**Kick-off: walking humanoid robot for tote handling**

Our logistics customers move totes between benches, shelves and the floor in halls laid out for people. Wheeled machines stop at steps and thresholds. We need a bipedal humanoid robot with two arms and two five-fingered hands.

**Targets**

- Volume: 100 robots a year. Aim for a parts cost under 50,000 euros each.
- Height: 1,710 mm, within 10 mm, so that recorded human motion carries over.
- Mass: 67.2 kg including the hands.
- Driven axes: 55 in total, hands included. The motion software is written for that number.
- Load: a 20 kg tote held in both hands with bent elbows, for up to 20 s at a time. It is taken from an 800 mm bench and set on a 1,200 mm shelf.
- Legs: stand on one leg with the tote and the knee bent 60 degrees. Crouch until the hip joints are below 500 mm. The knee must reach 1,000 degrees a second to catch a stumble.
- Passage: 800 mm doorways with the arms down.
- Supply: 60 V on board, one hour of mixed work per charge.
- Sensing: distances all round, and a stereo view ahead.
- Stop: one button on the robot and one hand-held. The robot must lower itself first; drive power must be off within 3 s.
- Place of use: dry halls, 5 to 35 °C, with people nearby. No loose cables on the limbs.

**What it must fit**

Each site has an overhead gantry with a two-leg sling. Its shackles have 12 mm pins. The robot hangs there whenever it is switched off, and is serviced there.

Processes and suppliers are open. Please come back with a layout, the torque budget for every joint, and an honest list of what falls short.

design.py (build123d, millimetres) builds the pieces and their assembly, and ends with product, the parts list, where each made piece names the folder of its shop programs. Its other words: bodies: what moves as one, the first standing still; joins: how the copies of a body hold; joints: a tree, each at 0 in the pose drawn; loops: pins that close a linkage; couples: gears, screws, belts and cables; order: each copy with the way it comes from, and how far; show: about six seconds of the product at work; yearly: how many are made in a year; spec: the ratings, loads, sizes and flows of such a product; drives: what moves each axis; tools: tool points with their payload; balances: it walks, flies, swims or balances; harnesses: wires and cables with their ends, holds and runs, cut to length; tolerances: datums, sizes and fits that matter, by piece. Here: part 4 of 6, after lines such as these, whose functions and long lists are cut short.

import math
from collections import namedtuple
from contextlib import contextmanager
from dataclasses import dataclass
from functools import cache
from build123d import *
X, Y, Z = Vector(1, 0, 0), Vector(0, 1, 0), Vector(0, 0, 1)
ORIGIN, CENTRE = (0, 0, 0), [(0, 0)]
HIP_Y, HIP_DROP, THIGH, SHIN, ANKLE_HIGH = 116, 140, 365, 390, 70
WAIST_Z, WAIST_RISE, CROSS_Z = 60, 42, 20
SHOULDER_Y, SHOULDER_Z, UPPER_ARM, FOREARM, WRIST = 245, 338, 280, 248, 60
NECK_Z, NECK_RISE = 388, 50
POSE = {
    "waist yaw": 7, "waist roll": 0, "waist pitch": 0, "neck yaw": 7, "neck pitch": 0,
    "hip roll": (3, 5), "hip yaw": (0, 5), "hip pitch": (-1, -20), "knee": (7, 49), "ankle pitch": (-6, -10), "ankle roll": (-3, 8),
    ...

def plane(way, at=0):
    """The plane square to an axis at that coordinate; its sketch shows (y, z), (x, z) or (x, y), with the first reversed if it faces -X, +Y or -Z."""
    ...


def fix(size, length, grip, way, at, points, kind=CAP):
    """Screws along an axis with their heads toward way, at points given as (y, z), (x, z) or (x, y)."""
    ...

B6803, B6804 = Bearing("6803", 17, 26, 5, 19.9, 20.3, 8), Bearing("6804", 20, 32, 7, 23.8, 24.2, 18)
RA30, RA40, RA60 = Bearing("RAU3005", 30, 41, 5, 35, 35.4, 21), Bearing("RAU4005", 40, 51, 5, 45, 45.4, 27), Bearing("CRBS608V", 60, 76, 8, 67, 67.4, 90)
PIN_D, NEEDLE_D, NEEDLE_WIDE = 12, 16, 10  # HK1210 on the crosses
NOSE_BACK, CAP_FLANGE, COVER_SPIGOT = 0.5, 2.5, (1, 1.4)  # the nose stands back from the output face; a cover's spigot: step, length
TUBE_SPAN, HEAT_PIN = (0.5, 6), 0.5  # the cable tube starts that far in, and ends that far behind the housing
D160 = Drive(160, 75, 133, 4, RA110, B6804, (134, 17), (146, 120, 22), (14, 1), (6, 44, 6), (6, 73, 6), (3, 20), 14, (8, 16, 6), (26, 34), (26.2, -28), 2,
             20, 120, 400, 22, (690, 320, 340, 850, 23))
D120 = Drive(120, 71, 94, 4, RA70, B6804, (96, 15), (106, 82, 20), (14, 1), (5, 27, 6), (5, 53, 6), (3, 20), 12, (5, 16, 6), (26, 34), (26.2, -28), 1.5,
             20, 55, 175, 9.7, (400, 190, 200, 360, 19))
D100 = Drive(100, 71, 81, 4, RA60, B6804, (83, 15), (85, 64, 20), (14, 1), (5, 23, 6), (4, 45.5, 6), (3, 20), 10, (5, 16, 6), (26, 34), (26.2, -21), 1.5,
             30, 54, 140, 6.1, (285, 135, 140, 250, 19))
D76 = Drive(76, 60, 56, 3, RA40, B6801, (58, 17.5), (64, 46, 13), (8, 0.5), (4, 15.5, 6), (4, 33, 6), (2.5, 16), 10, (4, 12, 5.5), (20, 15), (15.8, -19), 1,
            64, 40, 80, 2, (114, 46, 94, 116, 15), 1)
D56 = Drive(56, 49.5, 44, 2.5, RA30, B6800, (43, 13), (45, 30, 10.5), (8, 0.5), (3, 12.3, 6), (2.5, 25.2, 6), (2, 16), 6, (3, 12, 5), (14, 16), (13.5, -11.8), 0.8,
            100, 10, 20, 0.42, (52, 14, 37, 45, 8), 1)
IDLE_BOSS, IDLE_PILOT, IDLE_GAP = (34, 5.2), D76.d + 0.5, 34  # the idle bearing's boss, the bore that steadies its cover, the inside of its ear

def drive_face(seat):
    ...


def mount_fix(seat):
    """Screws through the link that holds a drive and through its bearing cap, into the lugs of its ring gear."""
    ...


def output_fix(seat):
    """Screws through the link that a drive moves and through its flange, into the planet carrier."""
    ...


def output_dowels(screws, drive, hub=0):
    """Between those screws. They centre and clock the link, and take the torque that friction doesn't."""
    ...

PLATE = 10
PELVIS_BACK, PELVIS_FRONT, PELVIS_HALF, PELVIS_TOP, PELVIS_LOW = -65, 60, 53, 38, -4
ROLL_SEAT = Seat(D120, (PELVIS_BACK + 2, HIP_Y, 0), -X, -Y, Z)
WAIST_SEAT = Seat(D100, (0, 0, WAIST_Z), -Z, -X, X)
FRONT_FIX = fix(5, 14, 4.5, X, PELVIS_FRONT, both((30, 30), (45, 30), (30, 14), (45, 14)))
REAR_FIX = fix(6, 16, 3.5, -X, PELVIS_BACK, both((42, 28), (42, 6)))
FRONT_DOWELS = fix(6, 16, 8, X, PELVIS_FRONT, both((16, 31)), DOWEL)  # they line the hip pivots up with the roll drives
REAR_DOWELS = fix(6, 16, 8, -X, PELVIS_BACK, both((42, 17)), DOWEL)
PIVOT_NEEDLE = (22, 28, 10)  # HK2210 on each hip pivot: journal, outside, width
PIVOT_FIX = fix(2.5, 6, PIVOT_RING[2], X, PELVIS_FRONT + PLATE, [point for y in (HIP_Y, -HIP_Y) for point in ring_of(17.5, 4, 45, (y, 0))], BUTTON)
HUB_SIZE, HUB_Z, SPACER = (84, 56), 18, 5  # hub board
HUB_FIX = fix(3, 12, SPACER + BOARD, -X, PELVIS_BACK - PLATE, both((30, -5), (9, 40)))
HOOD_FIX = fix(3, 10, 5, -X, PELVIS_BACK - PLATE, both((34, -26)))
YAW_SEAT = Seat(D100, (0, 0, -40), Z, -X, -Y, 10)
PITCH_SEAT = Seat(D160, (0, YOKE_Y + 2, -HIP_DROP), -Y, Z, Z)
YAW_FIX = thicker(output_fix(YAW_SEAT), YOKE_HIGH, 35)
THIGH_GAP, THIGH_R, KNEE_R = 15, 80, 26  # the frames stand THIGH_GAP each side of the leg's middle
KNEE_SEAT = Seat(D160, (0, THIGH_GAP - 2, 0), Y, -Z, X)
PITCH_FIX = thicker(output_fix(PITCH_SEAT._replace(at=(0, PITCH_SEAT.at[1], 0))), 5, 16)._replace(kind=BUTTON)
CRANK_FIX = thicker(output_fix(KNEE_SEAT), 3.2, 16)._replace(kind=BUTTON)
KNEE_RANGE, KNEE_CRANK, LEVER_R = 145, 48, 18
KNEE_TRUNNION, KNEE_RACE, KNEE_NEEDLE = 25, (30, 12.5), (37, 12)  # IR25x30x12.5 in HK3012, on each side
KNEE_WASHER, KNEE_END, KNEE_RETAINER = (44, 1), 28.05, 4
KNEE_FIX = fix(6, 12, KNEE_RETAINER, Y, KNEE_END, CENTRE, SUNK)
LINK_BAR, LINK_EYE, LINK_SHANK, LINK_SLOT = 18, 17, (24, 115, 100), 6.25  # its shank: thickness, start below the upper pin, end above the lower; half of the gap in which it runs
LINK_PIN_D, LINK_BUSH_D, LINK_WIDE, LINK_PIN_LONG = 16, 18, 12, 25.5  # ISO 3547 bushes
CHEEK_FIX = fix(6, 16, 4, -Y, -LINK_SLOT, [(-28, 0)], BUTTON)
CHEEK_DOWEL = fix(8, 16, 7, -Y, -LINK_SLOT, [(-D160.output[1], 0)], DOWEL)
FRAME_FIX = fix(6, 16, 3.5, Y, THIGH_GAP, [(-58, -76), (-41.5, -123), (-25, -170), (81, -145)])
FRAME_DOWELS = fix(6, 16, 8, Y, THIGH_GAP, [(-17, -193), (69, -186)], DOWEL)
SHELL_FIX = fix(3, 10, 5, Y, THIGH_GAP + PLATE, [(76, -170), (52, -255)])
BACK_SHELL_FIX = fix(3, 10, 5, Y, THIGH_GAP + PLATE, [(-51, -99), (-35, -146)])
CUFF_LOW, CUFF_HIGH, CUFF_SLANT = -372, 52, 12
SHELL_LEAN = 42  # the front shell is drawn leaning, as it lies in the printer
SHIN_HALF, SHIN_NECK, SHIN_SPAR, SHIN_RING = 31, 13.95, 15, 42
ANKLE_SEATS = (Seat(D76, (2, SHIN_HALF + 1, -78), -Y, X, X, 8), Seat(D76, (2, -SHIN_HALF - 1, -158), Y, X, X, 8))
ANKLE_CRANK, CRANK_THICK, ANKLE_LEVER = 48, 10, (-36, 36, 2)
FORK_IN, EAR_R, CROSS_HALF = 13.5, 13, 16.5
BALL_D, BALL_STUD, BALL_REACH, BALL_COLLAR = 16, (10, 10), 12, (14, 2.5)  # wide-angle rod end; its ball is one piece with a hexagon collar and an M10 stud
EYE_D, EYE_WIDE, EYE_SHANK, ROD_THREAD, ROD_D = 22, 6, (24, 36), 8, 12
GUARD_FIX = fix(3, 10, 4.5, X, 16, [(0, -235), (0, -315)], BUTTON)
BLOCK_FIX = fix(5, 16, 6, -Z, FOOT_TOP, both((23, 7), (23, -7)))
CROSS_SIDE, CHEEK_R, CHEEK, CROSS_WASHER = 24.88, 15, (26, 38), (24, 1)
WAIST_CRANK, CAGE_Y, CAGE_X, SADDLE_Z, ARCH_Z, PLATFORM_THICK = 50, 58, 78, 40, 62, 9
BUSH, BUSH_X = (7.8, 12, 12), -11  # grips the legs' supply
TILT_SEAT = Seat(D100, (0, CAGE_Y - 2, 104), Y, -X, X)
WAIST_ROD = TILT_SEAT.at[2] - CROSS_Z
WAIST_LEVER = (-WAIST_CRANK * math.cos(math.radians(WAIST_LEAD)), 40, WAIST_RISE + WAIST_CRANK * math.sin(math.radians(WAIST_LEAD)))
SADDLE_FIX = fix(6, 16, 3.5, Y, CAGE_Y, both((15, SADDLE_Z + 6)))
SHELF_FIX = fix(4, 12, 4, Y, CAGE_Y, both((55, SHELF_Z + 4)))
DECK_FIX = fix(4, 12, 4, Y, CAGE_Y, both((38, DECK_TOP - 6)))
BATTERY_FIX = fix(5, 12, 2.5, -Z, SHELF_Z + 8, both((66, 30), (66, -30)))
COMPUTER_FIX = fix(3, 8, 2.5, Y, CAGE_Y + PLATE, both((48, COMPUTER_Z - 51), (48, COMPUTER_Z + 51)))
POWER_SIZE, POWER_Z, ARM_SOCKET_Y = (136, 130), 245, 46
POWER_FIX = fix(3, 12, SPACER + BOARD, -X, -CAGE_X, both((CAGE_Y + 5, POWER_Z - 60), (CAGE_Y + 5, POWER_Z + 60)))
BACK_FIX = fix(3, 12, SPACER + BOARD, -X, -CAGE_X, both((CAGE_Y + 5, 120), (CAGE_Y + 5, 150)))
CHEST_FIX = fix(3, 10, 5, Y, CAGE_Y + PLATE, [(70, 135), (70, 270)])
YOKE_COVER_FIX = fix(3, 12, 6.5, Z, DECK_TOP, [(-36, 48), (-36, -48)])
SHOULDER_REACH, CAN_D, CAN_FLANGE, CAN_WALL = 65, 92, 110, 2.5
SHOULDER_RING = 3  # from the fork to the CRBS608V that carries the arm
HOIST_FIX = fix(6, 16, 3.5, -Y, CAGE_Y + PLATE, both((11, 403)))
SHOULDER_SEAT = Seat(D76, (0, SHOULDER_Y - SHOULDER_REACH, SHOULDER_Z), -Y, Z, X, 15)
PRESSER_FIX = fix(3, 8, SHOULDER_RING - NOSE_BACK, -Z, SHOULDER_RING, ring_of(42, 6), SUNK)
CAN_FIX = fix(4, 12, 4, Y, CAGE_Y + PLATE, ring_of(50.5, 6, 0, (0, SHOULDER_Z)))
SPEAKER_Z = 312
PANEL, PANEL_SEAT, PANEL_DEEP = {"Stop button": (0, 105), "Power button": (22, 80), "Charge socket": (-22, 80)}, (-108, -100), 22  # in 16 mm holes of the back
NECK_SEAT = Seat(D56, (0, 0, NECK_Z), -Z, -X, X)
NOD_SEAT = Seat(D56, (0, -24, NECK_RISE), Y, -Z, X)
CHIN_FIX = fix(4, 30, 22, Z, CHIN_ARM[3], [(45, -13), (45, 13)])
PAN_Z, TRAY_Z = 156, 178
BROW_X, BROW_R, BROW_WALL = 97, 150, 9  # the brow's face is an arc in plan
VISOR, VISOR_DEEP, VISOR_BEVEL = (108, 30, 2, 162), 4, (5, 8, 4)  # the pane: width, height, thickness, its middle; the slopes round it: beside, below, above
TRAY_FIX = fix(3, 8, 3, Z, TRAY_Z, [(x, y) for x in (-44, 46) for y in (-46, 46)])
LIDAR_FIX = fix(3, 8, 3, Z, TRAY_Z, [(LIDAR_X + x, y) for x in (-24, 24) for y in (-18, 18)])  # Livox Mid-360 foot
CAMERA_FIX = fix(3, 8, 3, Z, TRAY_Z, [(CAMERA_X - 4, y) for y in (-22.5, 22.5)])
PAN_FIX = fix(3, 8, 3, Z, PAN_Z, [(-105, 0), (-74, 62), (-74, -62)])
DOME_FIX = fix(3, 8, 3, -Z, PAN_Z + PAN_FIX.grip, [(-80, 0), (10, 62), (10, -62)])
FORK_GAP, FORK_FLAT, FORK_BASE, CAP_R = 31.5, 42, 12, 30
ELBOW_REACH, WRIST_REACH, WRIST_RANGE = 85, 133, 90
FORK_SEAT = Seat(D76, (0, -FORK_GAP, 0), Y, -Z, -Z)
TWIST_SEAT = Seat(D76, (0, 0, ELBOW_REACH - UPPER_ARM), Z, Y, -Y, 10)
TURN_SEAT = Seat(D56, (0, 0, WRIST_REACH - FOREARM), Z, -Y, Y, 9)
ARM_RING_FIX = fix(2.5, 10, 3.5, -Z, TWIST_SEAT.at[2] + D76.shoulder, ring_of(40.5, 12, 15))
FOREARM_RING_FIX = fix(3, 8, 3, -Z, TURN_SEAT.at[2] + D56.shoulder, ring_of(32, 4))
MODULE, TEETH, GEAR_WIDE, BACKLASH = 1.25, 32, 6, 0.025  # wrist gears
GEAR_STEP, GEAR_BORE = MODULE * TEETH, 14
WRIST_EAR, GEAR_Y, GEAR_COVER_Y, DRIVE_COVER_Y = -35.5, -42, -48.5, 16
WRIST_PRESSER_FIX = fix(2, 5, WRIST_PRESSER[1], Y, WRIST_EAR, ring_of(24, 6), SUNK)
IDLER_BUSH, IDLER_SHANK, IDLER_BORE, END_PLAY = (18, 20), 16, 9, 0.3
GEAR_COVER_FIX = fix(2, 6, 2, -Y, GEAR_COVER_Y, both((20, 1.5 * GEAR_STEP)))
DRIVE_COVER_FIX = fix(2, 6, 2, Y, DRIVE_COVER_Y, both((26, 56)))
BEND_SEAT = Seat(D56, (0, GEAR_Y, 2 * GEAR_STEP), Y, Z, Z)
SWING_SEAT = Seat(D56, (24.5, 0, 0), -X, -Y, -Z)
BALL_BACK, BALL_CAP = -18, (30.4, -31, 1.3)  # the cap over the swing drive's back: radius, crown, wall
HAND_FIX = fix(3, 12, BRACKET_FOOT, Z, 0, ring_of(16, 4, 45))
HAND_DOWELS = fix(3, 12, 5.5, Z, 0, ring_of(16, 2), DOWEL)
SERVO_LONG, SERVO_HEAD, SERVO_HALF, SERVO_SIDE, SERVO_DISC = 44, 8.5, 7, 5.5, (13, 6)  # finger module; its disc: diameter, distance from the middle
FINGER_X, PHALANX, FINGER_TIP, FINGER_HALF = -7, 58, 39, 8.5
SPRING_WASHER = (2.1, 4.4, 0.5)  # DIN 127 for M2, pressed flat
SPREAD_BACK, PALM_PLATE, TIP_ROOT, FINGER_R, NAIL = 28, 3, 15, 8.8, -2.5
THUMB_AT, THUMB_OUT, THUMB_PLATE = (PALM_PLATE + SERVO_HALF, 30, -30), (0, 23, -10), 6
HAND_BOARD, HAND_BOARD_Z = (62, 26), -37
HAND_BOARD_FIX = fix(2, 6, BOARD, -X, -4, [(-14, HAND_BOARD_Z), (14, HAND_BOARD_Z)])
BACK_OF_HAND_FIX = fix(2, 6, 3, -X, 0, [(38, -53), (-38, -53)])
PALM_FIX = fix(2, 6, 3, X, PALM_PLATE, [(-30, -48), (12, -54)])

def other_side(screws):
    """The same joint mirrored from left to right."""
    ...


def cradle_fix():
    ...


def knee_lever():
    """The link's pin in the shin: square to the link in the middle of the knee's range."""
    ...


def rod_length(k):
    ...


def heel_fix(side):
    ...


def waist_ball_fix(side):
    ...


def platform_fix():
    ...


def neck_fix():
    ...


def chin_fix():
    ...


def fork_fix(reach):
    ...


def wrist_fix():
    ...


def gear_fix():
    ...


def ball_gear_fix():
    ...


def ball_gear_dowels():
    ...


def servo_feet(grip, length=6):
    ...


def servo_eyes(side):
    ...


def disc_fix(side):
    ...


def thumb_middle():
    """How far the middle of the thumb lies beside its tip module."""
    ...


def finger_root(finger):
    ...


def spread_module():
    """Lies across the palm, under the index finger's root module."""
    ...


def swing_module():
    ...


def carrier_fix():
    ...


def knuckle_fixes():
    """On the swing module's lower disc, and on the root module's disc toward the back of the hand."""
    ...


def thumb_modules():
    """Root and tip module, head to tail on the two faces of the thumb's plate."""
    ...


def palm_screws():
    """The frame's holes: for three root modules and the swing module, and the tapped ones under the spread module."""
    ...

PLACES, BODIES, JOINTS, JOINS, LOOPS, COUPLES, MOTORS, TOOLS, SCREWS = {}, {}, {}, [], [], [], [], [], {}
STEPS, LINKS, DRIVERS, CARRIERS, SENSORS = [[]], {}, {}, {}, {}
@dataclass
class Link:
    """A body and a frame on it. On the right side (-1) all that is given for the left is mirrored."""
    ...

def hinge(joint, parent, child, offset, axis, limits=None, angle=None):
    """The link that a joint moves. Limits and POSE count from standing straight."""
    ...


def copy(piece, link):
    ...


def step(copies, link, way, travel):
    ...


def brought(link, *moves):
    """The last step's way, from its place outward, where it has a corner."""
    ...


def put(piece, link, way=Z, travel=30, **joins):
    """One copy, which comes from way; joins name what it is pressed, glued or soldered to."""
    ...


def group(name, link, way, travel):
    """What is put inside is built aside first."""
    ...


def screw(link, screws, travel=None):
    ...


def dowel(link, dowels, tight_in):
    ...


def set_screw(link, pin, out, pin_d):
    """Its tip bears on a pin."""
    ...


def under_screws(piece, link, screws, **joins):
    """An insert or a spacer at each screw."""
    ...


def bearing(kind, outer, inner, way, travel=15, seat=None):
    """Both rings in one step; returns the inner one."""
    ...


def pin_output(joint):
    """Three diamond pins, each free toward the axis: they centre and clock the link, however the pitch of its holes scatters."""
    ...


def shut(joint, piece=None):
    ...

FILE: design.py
def module(joint, fixed, seat, moving, output=None, drives=None, finish=(pin_output, shut), path=None, driver=None):
    """Builds a joint module aside and screws it into its seat. output is that seat in the moving link; drives the axis that it works through a linkage;
    finish what is still done on the bench; driver a board other than that of its size."""
    drive, output = seat.drive, output or seat
    name = lambda piece: f"{piece} {drive.d}"
    case, flange = fixed.sub(drive_face(seat)), moving.sub(drive_face(output._replace(slot=output.gap)))
    rotor, deep = Link(f"{joint} rotor", case.frame), drive.back + 8
    with group(f"{joint} drive", case, Z, drive.length + 5):
        cap = put(name("Bearing cap"), case)
        if drive.o_ring:
            put(name("O-ring"), case.sub(Pos(0, 0, (drive.flange + drive.gland[1]) / 2)), Z, 12, press=cap)
        roller = bearing(drive.roller, case.sub(Pos(0, 0, drive.flange)), flange, Z, 15, cap)
        ring, carrier, sun = copy(name("Ring gear"), case), copy(name("Planet carrier"), flange), copy(name("Sun gear"), rotor)
        step([ring, carrier, sun], case, Z, 20)
        JOINS.extend([[carrier, roller, "press"], [ring, cap, "press"]])
        housing = put(name("Drive housing"), case, Z, 25, press=ring)
        screw(case, drive.cap)
        front = bearing(drive.ball, flange.sub(Pos(0, 0, drive.flange + 1.5)), rotor, -Z, 20, carrier)
        stator = put(name("Stator"), case, Z, deep, glue=housing)
        with group(rotor.name, rotor, Z, deep + 10):
            shaft = put(name("Rotor shaft"), rotor, press=front, glue=sun)  # retaining compound, beside its flat
            magnets = put(name("Rotor"), rotor, Z, deep, press=shaft)
        with group(f"{joint} shield", case, Z, 20):  # the flange comes after it, so that an anvil reaches the shaft
            shield = put(name("End shield"), case)
            rear = bearing(drive.ball, case.sub(Pos(0, 0, drive.back - 0.5 - drive.ball.width)), rotor, -Z, 20, shield)
        JOINS.append([rear, shaft, "press"])
        with group(f"{joint} flange", flange, -Z, deep):
            face = put(name("Output flange"), flange)
            tube = put(name("Cable tube"), flange.sub(Pos(0, 0, TUBE_SPAN[0])), Z, 8, press=face)
        put(name("Rotor encoder ring"), rotor, Z, 12, glue=shaft)
        put(name("Output encoder ring"), flange, Z, 12, glue=tube)
        with group(f"{joint} driver", case, Z, 12):
            board = put(driver or name("Driver board"), case.sub(Pos(0, 0, drive.board)), solder=stator)
            put(f"Tube bush {drive.tube[0]}", case.sub(Pos(0, 0, drive.board)), -Z, 5, press=board)
        DRIVERS[joint], CARRIERS[joint] = (board, case, drive), (moving, output_dowels(output_fix(output), drive, seat.hub), carrier)
        for work in finish:
            work(joint)
    if path:
        brought(fixed, *path)
    screw(fixed, mount_fix(seat))
    JOINTS[rotor.name] = {"name": rotor.name, "type": "hinge", "on": fixed.name, "moves": rotor.name, "at": case.at((0, 0, drive.motor)), "axis": JOINTS[joint]["axis"]}
    COUPLES.append({"follows": rotor.name, "drive": joint, "ratio": drive.ratio * (1 if JOINTS[joint]["on"] == fixed.name else -1), "between": [sun, carrier], "unit": True})
    axis, partner, lever = drives or (joint, None, 1)
    speed = next(rate for word, rate in SPEEDS.items() if word in axis)
    # two drives that share two axes (ankle, waist) are each listed on one of them, with the torque of both
    MOTORS.append({"joint": axis, "by": [stator, magnets], "rated": round(drive.rated * lever), "peak": round(drive.peak * lever), "speed": speed, **({"with": partner} if partner else {})})


def twin_module(joint, fixed, seat, moving, output, hub=None, **options):
    """A module with a second output bearing in front, whose outer ring its nose clamps."""
    roller = seat.drive.roller
    bearing(roller, fixed.sub(drive_face(seat).offset(NOSE_BACK - roller.width)), moving, Z, seat.drive.length)
    module(joint, fixed, seat, moving, output, **options)
    put(hub or f"Output hub {seat.drive.d}", moving.sub(Plane(output.at, output.gap, output.back)), -Z, 18)


SPEEDS = {"hip pitch": 1430, "knee": 1430, "hip": 860, "ankle": 860, "waist yaw": 570, "waist": 460, "forearm": 460, "wrist": 460, "neck": 290, "": 570}  # degrees a second


def linkage(name, frame, seat, throw, thick, ball_link, ball_fix, length):
    """The link of a crank, at the angle at which its rod reaches the ball on the other link."""
    out = Vector(seat.at) - seat.back * (thick + BALL_REACH)
    ball = ball_link.at(ball_fix.plane.from_local_coords((*ball_fix.points[0], BALL_REACH)))
    low, high = -70, 70
    for _ in range(50):
        angle = (low + high) / 2
        pin = frame.sub(Location(out, Y, angle)).at((-throw, 0, 0))
        low, high = (low, angle) if math.dist(pin, ball) > length else (angle, high)
    return hinge(name, frame, name, seat.at, Y, angle=angle)


def fit_crank(piece, link, seat):
    put(piece, link.sub(Rot(0 if seat.back.Y < 0 else 180, 0, 0)).turned(X), Y, 12)


def fit_rod(piece, crank_link, seat, throw, thick, ball_link, ball_fix):
    """A push rod with its two rod ends. The stud of one is screwed into the crank; the other goes into the other link as the crank comes to its place."""
    ends = [(crank_link, fix(*BALL_STUD, 0, -seat.back, -seat.back.Y * thick, [(-throw, 0)])), (ball_link, ball_fix)]
    balls = [link.sub(screws.plane).sub(Pos(*screws.points[0], BALL_REACH)) for link, screws in ends]
    name, (top, bottom) = crank_link.name.replace("crank", "rod"), (Vector(ball.at(ORIGIN)) for ball in balls)
    down = (bottom - top).normalized()
    with group(name, balls[0], Z, 15):
        put(piece, Link(name, Plane(top + down * EYE_SHANK[0], z_dir=down).location))
        for ball, centre, shank in zip(balls, (top, bottom), (down, -down)):
            across = Vector(ball.way(Z))
            eye = Link(name, Plane(centre, shank, across - shank * across.dot(shank)).location)
            put("Lock nut", eye.sub(Plane((EYE_SHANK[0], 0, 0), Y, -X)), Z, 8)
            step([copy("Rod end", eye), copy("Rod end ball", ball)], eye, -X, 20)
    JOINTS[name] = {"name": name, "type": "ball", "on": crank_link.name, "moves": name, "at": list(top), "axis": list(down)}
    LOOPS.append({"between": [name, ball_link.name], "type": "ball", "at": list(bottom)})


def build_pelvis():
    global PELVIS
    stance = Link("pelvis", Location())
    for joint, offset, axis, _, _ in LEG:
        stance = stance.sub(Location(offset, axis, POSE[joint][0]))
    PELVIS = pelvis = LINKS["pelvis"] = Link("pelvis", Pos(0, 0, ANKLE_HIGH - stance.at(ORIGIN)[2]))
    block = put("Pelvis block", pelvis)
    dowel(pelvis, FRONT_DOWELS, block)
    dowel(pelvis, REAR_DOWELS, block)
    platform = hinge("waist yaw", pelvis, "waist platform", WAIST_SEAT.at, Z, (-90, 90))
    module("waist yaw", pelvis, WAIST_SEAT, platform, WAIST_SEAT._replace(at=ORIGIN), driver="Waist driver")
    put("Pelvis rear plate", pelvis, -X)
    screw(pelvis, REAR_FIX)
    under_screws("Board spacer", pelvis, HUB_FIX)
    put("Hub board", pelvis.sub(HUB_FIX.plane).sub(Pos(0, HUB_Z, SPACER)))
    screw(pelvis, HUB_FIX)
    for side in (1, -1):
        link = hip = Link("pelvis", pelvis.frame, side)
        for joint, offset, axis, child, limits in LEG:
            link = hinge(joint, link, child, offset, axis, limits)
        word = hip.word.lower()
        cradle = LINKS[f"{word} cradle"]
        module(f"{word} hip roll", hip, ROLL_SEAT, cradle, ROLL_SEAT._replace(at=(ROLL_SEAT.at[0], 0, 0)))
        put("Hip cradle", cradle, X)
        screw(cradle, cradle_fix())
        brought(cradle, X * 26, Z * 70)
        twin_module(f"{word} hip yaw", cradle, YAW_SEAT, LINKS[f"{word} yoke"], YAW_SEAT)
    face = PELVIS_FRONT + PLATE
    with group("pelvis front plate", pelvis, X, 30):
        plate = put("Pelvis front plate", pelvis)
        for y in (HIP_Y, -HIP_Y):
            put("Hip needle bearing", pelvis.sub(Pos(0, y, 0)).sub(plane(X, face - PIVOT_NEEDLE[2])), Z, 12, press=plate)
    screw(pelvis, FRONT_FIX)
    for k, word in enumerate(("left", "right"), 1):
        cradle = LINKS[f"{word} cradle"]
        put("Hip pivot", cradle.sub(plane(X, face)), Z, 22, press=f"Hip cradle-{k}")
        put("Pivot ring", Link("pelvis", pelvis.frame, cradle.side).sub(Pos(0, HIP_Y, 0)).sub(plane(X, face)), Z, 10)
    screw(pelvis, PIVOT_FIX)
    put("Hub hood", pelvis, -X, 70)
    screw(pelvis, HOOD_FIX)


# joint, place in the link before, axis, link, range. Near the ends of hip pitch and knee the thigh's soft panels are pushed aside
# The controller keeps a raised thigh off the roll drive: it may turn out by 29 degrees at 20 of pitch, by 20 at 45 and by 10 at 90
LEG = [("hip roll", (0, HIP_Y, 0), X, "cradle", (-25, 45)), ("hip yaw", ORIGIN, Z, "yoke", (-45, 45)), ("hip pitch", (0, 0, -HIP_DROP), Y, "thigh", (-110, 40)),
       ("knee", (0, 0, -THIGH), Y, "shin", (0, KNEE_RANGE)), ("ankle pitch", (0, 0, -SHIN), Y, "ankle cross", (-35, 45)), ("ankle roll", ORIGIN, X, "foot", (-30, 30))]


def build_shin(word):
    shin, cross, foot = (LINKS[f"{word} {name}"] for name in ("shin", "ankle cross", "foot"))
    bone = put(f"{shin.word} shin", shin)
    for way in (Y, -Y):
        put("Knee inner race", shin.sub(plane(way, way.Y * (KNEE_END - KNEE_RACE[1]))), Z, 14, press=bone)
        put("Needle bearing", shin.sub(Pos(0, 0, -SHIN)).sub(plane(way, way.Y * FORK_IN)), Z, 12, press=bone)
    with group(f"{word} foot", shin, -Z, 60):
        pivot = put("Ankle cross", cross.sub(Plane(ORIGIN, -Z, X)))
        for piece, way in (("Toe block", X), ("Heel block", -X)):
            needles = put("Needle bearing", foot.sub(plane(way, way.X * (CROSS_HALF + 0.2))), Z, 12)
            put(piece, foot, way, 14, press=needles)
        shoe = put("Foot", foot, -Z)
        screw(foot, BLOCK_FIX)
        put("Sole", foot.sub(Pos(0, 0, -ANKLE_HIGH)), -Z, glue=shoe)
    put("Ankle pin", cross.sub(plane(Y, -ANKLE_PIN / 2)), Z, 50, press=pivot)
    for k, (seat, rod) in enumerate(zip(ANKLE_SEATS, ("Long ankle rod", "Short ankle rod"))):
        heel = heel_fix(1 - 2 * k)
        lever = linkage(f"{word} {('upper', 'lower')[k]} ankle crank", shin, seat, ANKLE_CRANK, CRANK_THICK, foot, heel, rod_length(k))
        axes = [f"{word} ankle pitch", f"{word} ankle roll"][::1 - 2 * k]
        twin_module(lever.name, shin, seat, lever, seat._replace(at=ORIGIN), "Ankle hub", drives=(*axes, 2 * ANKLE_LEVER[1] / ANKLE_CRANK), finish=[shut])
        with group(f"{lever.name} with its rod", foot, -seat.back, 25):
            fit_crank("Ankle crank", lever, seat)
            fit_rod(rod, lever, seat, ANKLE_CRANK, CRANK_THICK, foot, heel)
        pin_output(lever.name)
        screw(lever, output_fix(seat._replace(at=ORIGIN)))
    return bone


ANKLE_PIN, WAIST_PIN = 45, 22


def build_leg(word):
    yoke, thigh, shin = (LINKS[f"{word} {name}"] for name in ("yoke", "thigh", "shin"))
    side = thigh.word
    put("Yoke", yoke.turned(Z), -Z)
    screw(yoke, YAW_FIX)
    module(f"{word} hip pitch", yoke, PITCH_SEAT, thigh, PITCH_SEAT._replace(at=(0, PITCH_SEAT.at[1], 0)), path=(-Y * 19, -Z * 190))
    knee = thigh.sub(Pos(0, 0, -THIGH))
    with group(f"{word} inner thigh frame", thigh, Y, 30):
        inner = put(f"{side} inner thigh frame", thigh)
        put("Knee needle bearing", knee.sub(plane(-Y, -THIGH_GAP)), Z, 14, press=inner)
        put("Cheek bush", thigh.sub(plane(Y, PITCH_SEAT.at[1])), Z, 12, press=inner)
        dowel(thigh, FRAME_DOWELS, inner)
    screw(thigh, PITCH_FIX)
    turn = POSE["knee"][thigh.side < 0] - KNEE_RANGE / 2
    lever = hinge(f"{word} knee crank", thigh, f"{word} knee crank", ORIGIN, Y, angle=turn)
    rod = hinge(f"{word} knee link", lever, f"{word} knee link", (KNEE_CRANK, 0, 0), Y, angle=-turn).unmirrored
    lower = Vector(knee_lever()[0], 0, knee_lever()[1])
    LOOPS.append({"between": [rod.name, shin.name], "at": shin.at(lower), "axis": shin.way(Y)})
    with group(f"{word} knee", thigh, Y, 80):
        outer = put(f"{side} outer thigh frame", thigh)
        put("Knee needle bearing", knee.sub(plane(Y, THIGH_GAP)), Z, 14, press=outer)
        module(lever.name, thigh, KNEE_SEAT, lever, drives=(f"{word} knee", None, 1), finish=[pin_output], driver="Knee driver")
        with group(f"{word} crank and pin", lever, -Y, 30):
            disc_crank = put("Knee crank", lever.turned(X))
            put("Link pin", lever.sub(Pos(KNEE_CRANK, 0, 0)).sub(plane(-Y, KNEE_SEAT.at[1])), Z, 12, press=disc_crank)
        screw(lever, CRANK_FIX)
        put("Thrust washer", knee.sub(plane(-Y, THIGH_GAP)))
        with group(f"{word} shin", shin, -Y, 90):
            bone = build_shin(word)
            with group(f"{word} knee link", rod, Z, 60):
                link = put("Knee link", rod)
                for z in (0, -THIGH):
                    put("Link bush", rod.sub(Pos(0, 0, z)).sub(plane(Y, -LINK_WIDE / 2)), Z, 14, press=link)
            put("Link pin", shin.sub(Pos(lower)).sub(plane(Y, -LINK_PIN_LONG / 2)), Z, 30, press=bone)
            set_screw(shin, lower + Y * (LINK_SLOT + SHIN_NECK) / 2, X, LINK_PIN_D)
        with group(f"{word} crank cheek", lever, -Y, 20):
            dowel(lever, CHEEK_DOWEL, put("Crank cheek", lever.turned(X)))
        screw(lever, CHEEK_FIX)
        put("Thrust washer", knee.sub(plane(-Y, KNEE_WASHER[1] - THIGH_GAP)))
    screw(thigh, FRAME_FIX)
    cover = shut(lever.name)  # only now, when the lead from the hip is plugged in
    for way, screws in ((Y, KNEE_FIX), (-Y, other_side(KNEE_FIX))):
        put("Thrust washer", knee.sub(plane(way, way.Y * (THIGH_GAP + KNEE_NEEDLE[1]))), Z, 10)
        put("Knee retainer", shin.sub(screws.plane), Z, 10)
        screw(shin, screws)
    put("Shin guard", shin, X, 90)
    screw(shin, GUARD_FIX)
    front = put(f"{side} thigh front shell", thigh.sub(Rot(0, -SHELL_LEAN, 0)), X.rotate(Axis.Y, SHELL_LEAN - 6), 190)
    screw(thigh, SHELL_FIX)
    back = put(f"{side} thigh back shell", thigh, Y, 150)
    screw(thigh, BACK_SHELL_FIX)
    put(f"{side} knee cuff", thigh, Vector(1, 0, math.tan(math.radians(CUFF_SLANT))), 130, glue=front)
    put(f"{side} inner thigh panel", thigh, -Y, 90, glue=[front, back])  # both panels and the cap pull off their hook-and-loop tape
    put(f"{side} outer thigh panel", thigh, Y, 80, glue=[front, back])
    put("Hip cap", thigh.sub(Plane(ORIGIN, X, Y)), Z, 60, glue=cover)

def build_torso():
    # The waist has all of its roll up to 45 degrees of pitch; beyond that the controller tapers it, so that the rods pass the saddle
    platform = LINKS["waist platform"]
    cross = hinge("waist roll", platform, "waist cross", (0, 0, WAIST_RISE), X, (-30, 30))
    torso = LINKS["torso"] = hinge("waist pitch", cross, "torso", ORIGIN, Y, (-15, 70)).sub(Pos(0, 0, -CROSS_Z))
    neck = hinge("neck yaw", torso, "neck", NECK_SEAT.at, Z, (-80, 80))
    sides = [Link("torso", torso.frame, side) for side in (1, -1)]
    fork = put("Waist platform", platform)
    screw(platform, platform_fix())
    with group("waist cross", platform, Z, 40):
        ring = put("Waist cross", cross)
        for way in (X, -X, Y, -Y):
            put("Needle bearing", cross.sub(Plane(way * (CROSS_SIDE - NEEDLE_WIDE), z_dir=way)), Z, 12, press=ring)
    for way in (X, -X):
        put("Cross washer", platform.sub(Plane(Z * WAIST_RISE + way * CHEEK[0], Z, -way)), X, 30)
        put("Waist pin", platform.sub(Plane(Z * WAIST_RISE + way * (CHEEK[1] - WAIST_PIN), z_dir=way)), Z, 45, press=fork)
        set_screw(platform, Z * WAIST_RISE + way * sum(CHEEK) / 2, Z, PIN_D)
    cranks = [linkage(f"{half.word.lower()} waist crank", half, TILT_SEAT, WAIST_CRANK, PLATE, platform, waist_ball_fix(half.side), WAIST_ROD) for half in sides]
    saddle = put("Waist saddle", torso, Z, 40)
    put("Cable bush", torso.sub(Pos(BUSH_X, 0, ARCH_Z)), Z, 15, press=saddle)
    for half in sides:
        put("Cross washer", half.sub(Plane((0, CHEEK[0], CROSS_Z), X, -Y)), X, 40)
        put("Waist pin", half.sub(Pos(0, 0, CROSS_Z)).sub(plane(Y, CHEEK[1] - WAIST_PIN)), Z, 25, press=saddle)
        set_screw(half, (0, sum(CHEEK) / 2, CROSS_Z), X, PIN_D)
    for half, lever in zip(sides, cranks):
        with group(f"{half.word.lower()} cage side", half, Y, 40):
            put("Cage side", half.turned(Z))
            put("Hoist eye", half.turned(Z), Y)
            screw(half, HOIST_FIX)
            axes = ["waist pitch", "waist roll"][::half.side]
            module(lever.name, half, TILT_SEAT, lever, TILT_SEAT._replace(at=ORIGIN), (*axes, 2 if half.side > 0 else 2 * WAIST_LEVER[1] / WAIST_CRANK))
            fit_crank("Waist crank", lever, TILT_SEAT)
            screw(lever, output_fix(TILT_SEAT._replace(at=ORIGIN)))
            fit_rod("Waist rod", lever, TILT_SEAT, WAIST_CRANK, PLATE, platform, waist_ball_fix(half.side))
        screw(half, SADDLE_FIX)
    with group("battery", torso, X, 170):
        put("Battery shelf", torso)
        put("Battery", torso)
        screw(torso, BATTERY_FIX)
    with group("neck", torso, Z, 100):
        put("Neck deck", torso)
        module("neck yaw", torso, NECK_SEAT, neck, NECK_SEAT._replace(at=ORIGIN))
        head = hinge("neck pitch", neck, "head", (0, 0, NECK_RISE), Y, (-30, 30))
        post = put("Neck post", neck, Z, 70)
        screw(neck, neck_fix())
        put("Neck grommet", neck, Z, 8, press=post)
        module("neck pitch", neck, NOD_SEAT, head, NOD_SEAT._replace(at=(0, NOD_SEAT.at[1], 0)))
        put("Chin bracket", head, -Y)
        screw(head, chin_fix())
    for half in sides:
        screw(half, SHELF_FIX)
        screw(half, DECK_FIX)
        put("Task computer" if half.side > 0 else "Motion computer", half.turned(Z), Y)
        screw(half, COMPUTER_FIX)
        word, can = half.word.lower(), half.sub(Plane(SHOULDER_SEAT.at, SHOULDER_SEAT.slot, SHOULDER_SEAT.back))
        shoulder = hinge("shoulder pitch", half, "shoulder", (0, SHOULDER_Y, SHOULDER_Z), Y, (-170, 60))
        with group(f"{word} shoulder can", half, Y, 30):
            tube = put("Shoulder can", can)
            module(f"{word} shoulder pitch", half, SHOULDER_SEAT, shoulder, SHOULDER_SEAT._replace(at=(0, -SHOULDER_REACH, 0)))
            face = shoulder.sub(Plane((0, -SHOULDER_REACH, 0), SHOULDER_SEAT.gap, SHOULDER_SEAT.back))
            hub = put("Shoulder hub", face, -Z, 25)
            JOINS.append([bearing(RA60, can.sub(Pos(0, 0, SHOULDER_RING)), shoulder, -Z, seat=tube), hub, "press"])
            put("Shoulder presser", can, -Z, 10)
            screw(can, PRESSER_FIX)
            put("Shoulder spacer", face, -Z, 10)
        screw(half, CAN_FIX)
        put("Shoulder cowl", can, -Z, glue=tube)  # peelable tape
    under_screws("Board spacer", torso, POWER_FIX)
    put("Power board", torso.sub(POWER_FIX.plane).sub(Pos(0, POWER_Z, SPACER)))
    screw(torso, POWER_FIX)
    with group("chest", torso, X + Z * 0.4, 80):
        chest = put("Chest cover", torso)
        put("Speaker", torso.sub(Plane((102, 0, SPEAKER_Z), Y, X)), -Z, 20, glue=chest)
    with group("back", torso, -X, 90):
        back = put("Back cover", torso)
        for piece, point in PANEL.items():
            put(piece, torso.sub(Plane((PANEL_SEAT[0], *point), Y, -X)), Z, 25)
            put("Panel nut", torso.sub(Plane((PANEL_SEAT[1], *point), Y, X)), Z, 20)
    screw(torso, BACK_FIX)
    put("Shoulder cover", torso, Z, 130)
    screw(torso, YOKE_COVER_FIX)
    for half in sides:
        screw(half, CHEST_FIX, 120)
        for piece, travel in (("flank panel", 90), ("waist band", 150)):
            put(f"{half.word} {piece}", half, Y, travel, glue=[chest, back])  # hook-and-loop tape on the covers' lips


def build_head():
    head = LINKS["head"]
    with group("jaw", head, X, 160):
        jaw = put("Jaw frame", head)
        under_screws("Thread insert", head, PAN_FIX, press=jaw)
    screw(head, CHIN_FIX, 170)
    with group("pan", head, Z, 60):
        pan = put("Head pan", head)
        under_screws("Thread insert", head, TRAY_FIX, press=pan)
    screw(head, PAN_FIX)
    with group("sensors", head, Z, 80):
        put("Sensor tray", head.sub(Pos(0, 0, TRAY_Z)))
        for piece, screws in (("Lidar", LIDAR_FIX), ("Stereo camera", CAMERA_FIX)):
            put(piece, head, -Z)
            screw(head, screws)
    screw(head, TRAY_FIX)
    with group("dome", head, Z, 60):
        dome = put("Head dome", head)
        under_screws("Thread insert", head, DOME_FIX, press=dome)
        put("Visor", head.sub(Plane((BROW_X - VISOR_DEEP, 0, VISOR[3]), Y, -X)), -Z, 20, glue=dome)
    screw(head, DOME_FIX)
    brought(head, -Z * 52, X * 230)


def fit_fork(piece, fork, reach):
    name = put(piece, fork, -Z)
    screw(fork, fork_fix(reach))
    return name


def fork_module(joint, barrel, fork):
    """A drive in a barrel, with the idle bearing in its cover; returns that bearing's inner ring."""
    module(joint, barrel, FORK_SEAT, fork, finish=[lambda joint: shut(joint, "Idle cover")])
    face = drive_face(FORK_SEAT).offset(D76.length + IDLE_BOSS[1] - B6803.width)
    return bearing(B6803, barrel.sub(face), fork, Z, 10, f"Idle cover-{len(PLACES['Idle cover'])}")


def close_fork(joint, name, fork, ring):
    """The output's dowels and screws on one side, the idle pin on the other."""
    pin_output(joint)
    screw(fork, output_fix(FORK_SEAT))
    put("Idle pin", fork.sub(plane(Y, FORK_FLAT - 1.2)), Z, 14, press=[ring, name])
    for way in (Y, -Y):
        put(name.split()[0] + " cap", fork.sub(Plane(way * FORK_FLAT, Z, way)), Z, 5, glue=name)  # peelable tape


def fit_twist(joint, piece, link, seat, screws, moving, reach):
    with group(f"{joint} ring", link, -Z, 70):
        put(piece, link.sub(Plane(seat.at, X, Z)))
        twin_module(joint, link, seat, moving, seat._replace(at=(0, 0, reach)))
    screw(link, screws)


def build_arm(word):
    shoulder = LINKS[f"{word} shoulder"]
    upper = hinge("shoulder roll", shoulder, "upper arm", ORIGIN, X, (-15, 150))
    elbow = hinge("arm twist", upper, "elbow fork", (0, 0, -UPPER_ARM), Z, (-120, 120))
    fore = hinge("elbow", elbow, "forearm", ORIGIN, Y, (-130, 0))
    wrist = hinge("forearm twist", fore, "wrist fork", (0, 0, -FOREARM), Z, (-120, 120))
    ball = hinge("wrist bend", wrist, "wrist ball", ORIGIN, Y, (-WRIST_RANGE, WRIST_RANGE))
    hand = hinge("wrist swing", ball, "hand", ORIGIN, X, (-45, 45))
    fork, barrel = shoulder.sub(Plane(ORIGIN, Z, -Y)).turned(Z), upper.sub(Rot(0, 0, 90)).turned(Z)
    LINKS[f"{word} shoulder fork"], LINKS[f"{word} shoulder barrel"] = fork, barrel
    elbow, fore, wrist, ball = elbow.unmirrored, fore.unmirrored, wrist.turned(Z), ball.turned(X)
    shoulder_fork = fit_fork("Shoulder fork", fork, SHOULDER_REACH)
    with group(f"{word} arm", shoulder, Y, 100):
        put("Upper arm", barrel)
        shoulder_ring = fork_module(f"{word} shoulder roll", barrel, fork)
        fit_twist(f"{word} arm twist", "Arm ring", barrel, TWIST_SEAT, ARM_RING_FIX, elbow, ELBOW_REACH)
        elbow_fork = fit_fork("Elbow fork", elbow, ELBOW_REACH)
        with group(f"{word} forearm", elbow, -Z, 100):
            put("Forearm", fore)
            elbow_ring = fork_module(f"{word} elbow", fore, elbow)
            fit_twist(f"{word} forearm twist", "Forearm ring", fore, TURN_SEAT, FOREARM_RING_FIX, wrist, WRIST_REACH)
            build_wrist(word, wrist, ball, hand)
        close_fork(f"{word} elbow", elbow_fork, elbow, elbow_ring)
    brought(shoulder, Y * 80 - Z * 14, -Z * 60)  # its lead passes along the slot in the fork's ear
    close_fork(f"{word} shoulder roll", shoulder_fork, fork, shoulder_ring)


def build_wrist(word, wrist, ball, hand):
    case = put("Wrist fork", wrist, -Z)
    screw(wrist, wrist_fix())
    bend = POSE["wrist bend"][hand.side < 0] * hand.side
    idler = hinge(f"{word} wrist idler", wrist, f"{word} wrist idler", (0, 0, GEAR_STEP), Y, angle=180 / TEETH - bend)
    pinion = hinge(f"{word} wrist pinion", wrist, f"{word} wrist pinion", (0, 0, 2 * GEAR_STEP), Y, (-WRIST_RANGE, WRIST_RANGE), bend)
    module(pinion.name, wrist, BEND_SEAT, pinion, BEND_SEAT._replace(at=(0, GEAR_Y, 0)), (f"{word} wrist bend", None, 0.95))
    bearing(RA30, wrist.sub(plane(Y, WRIST_EAR - RA30.width)), ball, Z)
    put("Wrist presser", wrist.sub(WRIST_PRESSER_FIX.plane), Z, 10)
    screw(wrist, WRIST_PRESSER_FIX)
    with group(f"{word} wrist ball", wrist, Y, 80):
        hub = put("Wrist ball", ball)
        dowel(ball, ball_gear_dowels(), hub)
        module(f"{word} wrist swing", ball, SWING_SEAT, hand)
    put("Wrist spacer", ball.sub(plane(Y, GEAR_Y)), -Z, 12)
    face = ball_gear_fix().plane
    gears = [put(piece, link.sub(face), Z, 12) for piece, link in (("Wrist gear", ball), ("Wrist idler", idler), ("Wrist gear", pinion))]
    screw(ball, ball_gear_fix())
    screw(pinion, gear_fix()._replace(plane=face))
    put("Idler bush", idler.sub(face), Z, 10, press=gears[1])
    put("Idler pin", wrist.sub(Pos(0, 0, GEAR_STEP)).sub(face.offset(GEAR_WIDE + END_PLAY / 2)), Z, 14, press=case)
    COUPLES.append({"follows": idler.name, "drive": f"{word} wrist bend", "ratio": -hand.side, "between": [gears[1], gears[0]]})
    COUPLES.append({"follows": pinion.name, "drive": idler.name, "ratio": -1, "between": [gears[2], gears[1]]})
    palm = hand.sub(Pos(0, 0, -WRIST))
    with group(f"{word} hand", hand, X - Z * 0.3, 80):
        build_hand(word, palm)
        put("Hand bracket", hand)
        screw(palm, HAND_FIX)
    brought(hand, X * 6, X * 72 - Z * 22)
    screw(hand, output_fix(SWING_SEAT))
    put(f"{palm.word} back shell", palm, -X, 25)  # over the hand's plug
    screw(palm, BACK_OF_HAND_FIX)
    put("Wrist cap", ball.sub(Plane(X * BALL_BACK, -Y, -X)), Z, 20, glue=hub)  # peelable tape
    for piece, screws, way in (("gear", GEAR_COVER_FIX, -Y), ("drive", DRIVE_COVER_FIX, Y)):
        put(f"Wrist {piece} cover", wrist, way, 25)
        screw(wrist, screws, 20)
    TOOLS.append({"on": f"{hand.word} palm frame-1", "at": hand.at((30, 0, -WRIST - 70)), "payload_kg": 10})


def servo(joint, case, output, way):
    """A finger module: case and output are its frame on the two links."""
    pair = [copy("Finger module", case), copy("Finger module output", output)]
    step(pair, case, way, 22)
    MOTORS.append({"joint": joint, "by": pair, "rated": 0.6, "peak": 1.5, "speed": 360})
    DRIVERS[joint] = pair[0], case


def fit_tip(link, pad_piece, nail_piece, aside=0):
    output = BODIES[link.name][0]
    core = put("Tip link", link, -Z, 20)
    for side in (1, -1):
        screw(link, disc_fix(side))
    skin = put(pad_piece, link.sub(Pos(0, aside)), -Z, 16, glue=core)
    put(nail_piece, link.sub(Pos(0, aside)), -X, 10, glue=[core, skin])
    SENSORS[skin] = link, output


def build_hand(word, palm):
    dowel(palm, HAND_DOWELS, put(f"{palm.word} palm frame", palm))
    feet, eyes = palm_screws()
    for finger, screws in zip(("middle", "ring", "little", "index"), (*feet[:3], eyes)):
        root = palm.sub(finger_root(finger))
        if finger == "index":
            carrier = hinge("index spread", root, "index carrier", (0, 0, SPREAD_BACK), X, (-15, 15))
            root = carrier.sub(Pos(0, 0, -SPREAD_BACK))
        first = hinge(f"{finger} root", root, f"{finger} finger", ORIGIN, -Y, (0, 110))
        tip = hinge(f"{finger} tip", first, f"{finger} fingertip", (0, 0, -PHALANX), -Y, (0, 110))
        with group(f"{word} {finger} finger", palm, Y if finger == "index" else -X, 50):
            channel = put("Finger link", first)
            servo(f"{word} {finger} tip", first.sub(Pos(0, 0, -PHALANX)), tip, -X)
            screw(first.sub(Pos(0, 0, -PHALANX)), servo_feet(2))
            servo(f"{word} {finger} root", root, first, -X)
            for side in (1, -1):
                screw(first, disc_fix(side))
            fit_tip(tip, "Tactile tip", "Nail cover")
            put("Finger cover", first, -X, 10, glue=channel)  # peelable tape
            put("Finger pad", first, X, 8, glue=channel)
            if finger == "index":
                with group(f"{word} index carrier", root, X, 15):
                    put("Index carrier", root)
                    spread = palm.sub(spread_module())
                    servo(f"{word} index spread", spread, carrier.sub(Plane((SERVO_HALF + PALM_PLATE + SERVO_SIDE, 0, 0), Z, -Y)), -Y)
                    screw(root, carrier_fix())
                screw(root, servo_feet(2.5))
        if finger == "index":  # the washers keep the tips of these screws off the module behind the plate
            under_screws("Spring washer", palm, screws._replace(plane=screws.plane.offset(screws.grip)))
            screws = screws._replace(grip=screws.grip + SPRING_WASHER[2])
        screw(palm, screws)
    knuckle = hinge("thumb swing", palm, "thumb knuckle", THUMB_AT, -Z, (0, 100))
    first = hinge("thumb root", knuckle.sub(Pos(THUMB_OUT) * Rot(90, 0, -90)), "thumb", ORIGIN, -Y, (-20, 80))
    root_module, tip_module = thumb_modules()
    tip = hinge("thumb tip", first, "thumb end", tip_module.origin, -Y, (0, 100))
    with group(f"{word} thumb", palm, X, 25):
        middle = first.sub(Pos(0, tip_module.origin.Y / 2, 0))
        plate = put("Thumb plate", middle)
        servo(f"{word} thumb tip", first.sub(tip_module), tip, -Y)
        screw(first.sub(tip_module), servo_eyes(-1))
        fit_tip(tip, "Thumb tactile tip", "Thumb nail cover", thumb_middle())
        servo(f"{word} thumb root", first.sub(root_module), knuckle.sub(Plane(THUMB_OUT, -Y, Z)), -Y)
        screw(first.sub(root_module), servo_eyes(-1))
        put("Thumb cover", middle, -X, 20, glue=[DRIVERS[f"{word} thumb {joint}"][0] for joint in ("root", "tip")])  # peelable tape
        put("Thumb pad", middle, X, 8, glue=plate)
        put(f"{palm.word} thumb knuckle", knuckle, -Y, 20)
        servo(f"{word} thumb swing", palm.sub(swing_module()), knuckle.sub(Plane(ORIGIN, -X, -Y)), -Y)
        for screws in knuckle_fixes():
            screw(knuckle, screws)
    screw(palm, feet[3])
    put("Hand board", palm.sub(HAND_BOARD_FIX.plane).sub(Pos(0, HAND_BOARD_Z, 0)).turned(Z))
    screw(palm, HAND_BOARD_FIX)
    put(f"{palm.word} palm shell", palm, X - Y * 0.3 - Z * 0.15, 25)
    screw(palm, PALM_FIX)


build_pelvis()
build_leg("left")
build_leg("right")
build_torso()
build_head()
build_arm("left")
build_arm("right")

# Supply rails
#   The power button switches the battery's own output; the charge socket feeds its protected charge input
#   60 V, 38 A and 110 A for a second: battery -> power board -> two transistor switches in series, one on each channel of the stop button -> slow fuses:
#     legs 35 A -> hub board -> waist yaw 10 A, each leg 25 A (hip roll -> hip yaw -> hip pitch -> knee -> 5 A for each ankle drive); each waist crank 10 A;
#     each arm 4 A (shoulder pitch -> roll -> twist -> elbow -> forearm twist -> wrist bend -> swing -> hand board); neck 2 A (yaw -> pitch)
#     Each fuse is under what the thinnest wire and contact behind it bear. A leg may take 18 A without end and 75 A (4.5 kW) for a push-off: the controller
#     shares that out among its drives, which reach peak torque and top speed, but not both at once
#   Stop: the drives have no brakes. The button or the hand-held stop makes the robot crouch, and 2 s later both switches open, whatever the computers do.
#     They close slowly, which precharges the drivers, and the power board's controller tries each of them at every start
#   Converters behind a 5 A fuse, ahead of the switches -> task computer with camera and speaker 24 V, 2.75 A of 3.3; motion computer 12 V, 2.9 A of 3.3;
#     lidar 24 V, 0.3 A and 0.75 A at its start, of 1; stop circuit 12 V
#   24 V: a converter of 5 A on each hand board -> twelve finger modules, each 0.3 A behind a resettable fuse; they read the tactile tips
#   12 V and 3.3 V: made on each driver board for its gate drivers, controller and both encoders; its motor and the winding's thermistor are soldered to it
#     When the supply fails, the board shorts the motor's winding, on charge stored in its capacitors
#   Four CAN FD buses run with the supply as twisted pairs, from the motion computer: legs and inertial sensor; waist, neck and power board; left arm; right arm.
#     The legs' is terminated on both knee drivers, an arm's on the power board and its hand board, and the waist's twice on the power board
#   Camera (USB), lidar (Ethernet) and speaker hang on the task computer, and Ethernet joins that to the motion computer

HARNESSES = []
BUS_NETS, BUS_COLOURS = ("+60V", "GND", "CAN_H", "CAN_L"), ("red", "black", "white", "blue")
# Wire for the supply; section and diameter of the twisted pair
HEAVY, STOUT, ANKLE = ("AWG16 PTFE", 0.34, 2.3), ("AWG18 silicone", 0.34, 2.3), ("AWG20 PTFE", 0.34, 2.3)
MEDIUM, FINE = ("AWG22 PTFE", 0.08, 1.5), ("AWG24 PTFE", 0.08, 1.5)
LEG_AMPS, TRUNK_AMPS, BATTERY_AMPS, WAIST_AMPS, ANKLE_AMPS, ARM_AMPS, HAND_AMPS, FINGER_AMPS, NECK_AMPS = 18, 27, 38, 4, 3, 3, 1.6, 0.3, 0.5
# A plug: its end, the points that lead away from it, its pins for each of the four nets, and their names on its board
Plug = namedtuple("Plug", "end way pins nets")
CUT_LENGTHS = {
    "battery": [72], "neck yaw": [105], "neck pitch": [100], "stop button": [120], "power button": [115], "charge socket": [112], "CAN buses": [45], "speaker": [165],
    "legs": [155, 235, 95], "waist yaw": [160], "computer link": [105, 105], "head": [42, 95, 240, 125, 125, 210, 210, 125],
    **{f"{word} {name}": lengths for word in ("left", "right") for name, lengths in {
        "waist": [155], "computer": [50], "hip roll": [80], "hip yaw": [145], "hip pitch": [240], "knee": [205], "ankle": [195, 100, 150, 85, 145],
        "shoulder pitch": [100, 115], "shoulder roll feed": [135], "shoulder roll": [90], "arm twist": [120], "elbow feed": [150], "elbow": [90], "forearm twist": [80],
        "wrist bend": [110], "wrist swing": [85, 55, 80], "hand": [85, 80],
        "thumb swing": [55], "index spread": [105], "middle tip": [95], "middle root": [15], "ring root": [16], "ring tip": [95], "little root": [19]}.items()},
    "left thumb root": [115], "left thumb tip": [70], "left index tip": [130], "left index root": [28], "left little tip": [125],
    "right thumb root": [120], "right thumb tip": [66], "right index tip": [105], "right index root": [26], "right little tip": [105],
    **{f"{link.name} sensor": [27] for link, _ in SENSORS.values()},
}


def poles(count):
    """The pins of a plug that has so many contacts for each pole of the supply, and then the bus."""
    return [*range(1, count + 1)], [*range(count + 1, 2 * count + 1)], [2 * count + 1], [2 * count + 2]


CONTACTS = {D160: 3, D120: 3, D100: 3, D76: 1, D56: 2}


def board_end(board, ref, after=None):
    """The crimped wires are threaded first; the housing goes on and is plugged in after that step."""
    return {"board": board, "ref": ref, "after": after or board, "fitted_in_place": True, "keyed": "label"}


def at_slot(joint, radial=True, after=None):
    """Plugged through the slot in the drive's cover."""
    board, case, drive = DRIVERS[joint]
    way = [(drive.d / 2, 0, drive.length - 5)] if radial else [(drive.d / 2 - 5.5, 0, drive.length + 1)]
    return Plug(board_end(board, "J1", after or f"@{joint} drive"), [case.at(p) for p in way], poles(CONTACTS[drive]), BUS_NETS)


def at_tube(joint, after=None):
    """Plugged before the drive's cover goes on; the lead then hangs out of its tube."""
    board, case, drive = DRIVERS[joint]
    return Plug(board_end(board, "J2", after or f"@{joint} driver"), [case.at((0, 0, z)) for z in (drive.back, drive.motor, 3)], poles(CONTACTS[drive]), BUS_NETS)


def at_power(ref, branch, can, contacts=1):
    return Plug(board_end("Power board-1", ref), [], poles(contacts), (f"{branch}_60V", "GND", f"{can}_CAN_H", f"{can}_CAN_L"))


def at_hub(ref, supply, contacts, *way):
    return Plug(board_end("Hub board-1", ref), via(PELVIS, *way), poles(contacts), (supply, *BUS_NETS[1:]))


def via(link, *points):
    return [link.at(p) for p in points]


def tie(on, link, at, along):
    return {"tie": on, "after": on, "at": link.at(at), "along": link.way(along)}


def stuck(on, link, at, along):
    # an adhesive tie mount, whose tie is cut to change the cable
    return {"by": "glue", "on": on, "after": on, "at": link.at(at), "along": link.way(along)}


def unit_end(on, by, link, at, out, row):
    return {"on": on, "by": by, "at": link.at(at), "out": link.way(out), "row": link.way(row)}


def harness(name, ends, runs, cover=None, **conductors):
    """runs: ends by name, holds and points in turn."""
    holds, lengths, listed = [], iter(CUT_LENGTHS.get(name, ())), []
    for run in runs:
        listed.append({"via": [], **({"cover": cover} if cover else {})})
        for k, item in enumerate(run, 1):
            if isinstance(item, dict):
                holds += [item] * (item not in holds)
                item = f"hold{holds.index(item) + 1}"
            listed[-1]["via"] += [item, next(lengths, 0)] if isinstance(item, str) and k < len(run) else [item]
    HARNESSES.append({"name": name, "ends": ends, "holds": {f"hold{k}": hold for k, hold in enumerate(holds, 1)}, "runs": listed, **conductors})


def joined(near, far):
    return near if near == far else f"{near}>{far}"


def supply_wires(a, b, wire, amps, to="b"):
    count = min(len(a.pins[0]), len(b.pins[0]))
    return [[joined(a.nets[k], b.nets[k]), f"a.{pin}", f"{to}.{other}", f"{wire} {BUS_COLOURS[k]}", round(amps / count, 2)] for k in (0, 1) for pin, other in zip(a.pins[k], b.pins[k])]


def bus_pair(a, b, section, d, to="b"):
    return {"kind": f"2x{section} twisted pair, fine-stranded PTFE robot cable", "d": d, "from": "a", "to": to,
            "cores": [[joined(a.nets[k], b.nets[k]), str(a.pins[k][0]), str(b.pins[k][0]), BUS_COLOURS[k], 0.05] for k in (2, 3)]}


def bus(name, a, way, b, sizes, amps, cover="braid", after=None):
    """Supply and CAN from one plug to the next."""
    harness(name, {"a": a.end, "b": b.end}, [["a", *a.way, *way, *reversed(b.way), "b"]], cover, after=after or a.end["after"],
            wires=supply_wires(a, b, sizes[0], amps), cables=[bus_pair(a, b, *sizes[1:])])


def wire_leg(word, ref):
    cradle, yoke, thigh, shin = (LINKS[f"{word} {name}"] for name in ("cradle", "yoke", "thigh", "shin"))
    roll, yaw, pitch, knee = (f"{word} {name}" for name in ("hip roll", "hip yaw", "hip pitch", "knee crank"))
    bus(roll, at_hub(ref, f"{word.upper()}_60V", 3, (-118, 39 * cradle.side, 14)), [], at_slot(roll), HEAVY, LEG_AMPS)
    bus(yaw, at_tube(roll), via(cradle, (-56, 0, 14)), at_slot(yaw), HEAVY, LEG_AMPS)
    bus(pitch, at_tube(yaw), via(yoke, (0, -12, -49), (0, -31, -50), (0, -72, -52)), at_slot(pitch), HEAVY, LEG_AMPS)
    bus(f"{word} knee", at_tube(pitch), [], at_tube(knee, f"@{word} knee"), HEAVY, LEG_AMPS)
    start, upper, lower = at_slot(knee, after=f"@{word} knee"), at_slot(f"{word} upper ankle crank"), at_slot(f"{word} lower ankle crank")
    frame, fork = f"{thigh.word} outer thigh frame-1", stuck(f"{shin.word} shin-1", shin, (34, 18, -46), X - Z)
    outlets = {name: start._replace(pins=([1 + k], [3 + k], [5], [6]), nets=(f"ANKLE_{k + 1}", *BUS_NETS[1:])) for k, name in enumerate(("upper", "lower"))}
    harness(f"{word} ankle", {"a": start.end, "upper": upper.end, "lower": lower.end},
            [["a", *start.way, *via(thigh, (0, 74, -87), (0, 60, -100)), tie(frame, thigh, (-4, 28.5, -205), -Z), tie(frame, thigh, (16, 28.5, -295), -Z), *via(thigh, (2, 39, -THIGH)), fork],
             [fork, *via(shin, (52, -4, -72)), *upper.way, "upper"], [fork, *via(shin, (48, 10, -90), (47, 12, -145)), *lower.way, "lower"]], "braid", after=f"@{word} knee",
            wires=[wire for name, outlet in outlets.items() for wire in supply_wires(outlet, upper, ANKLE[0], ANKLE_AMPS, name)],
            cables=[bus_pair(outlet, upper, *ANKLE[1:], name) for name, outlet in outlets.items()])
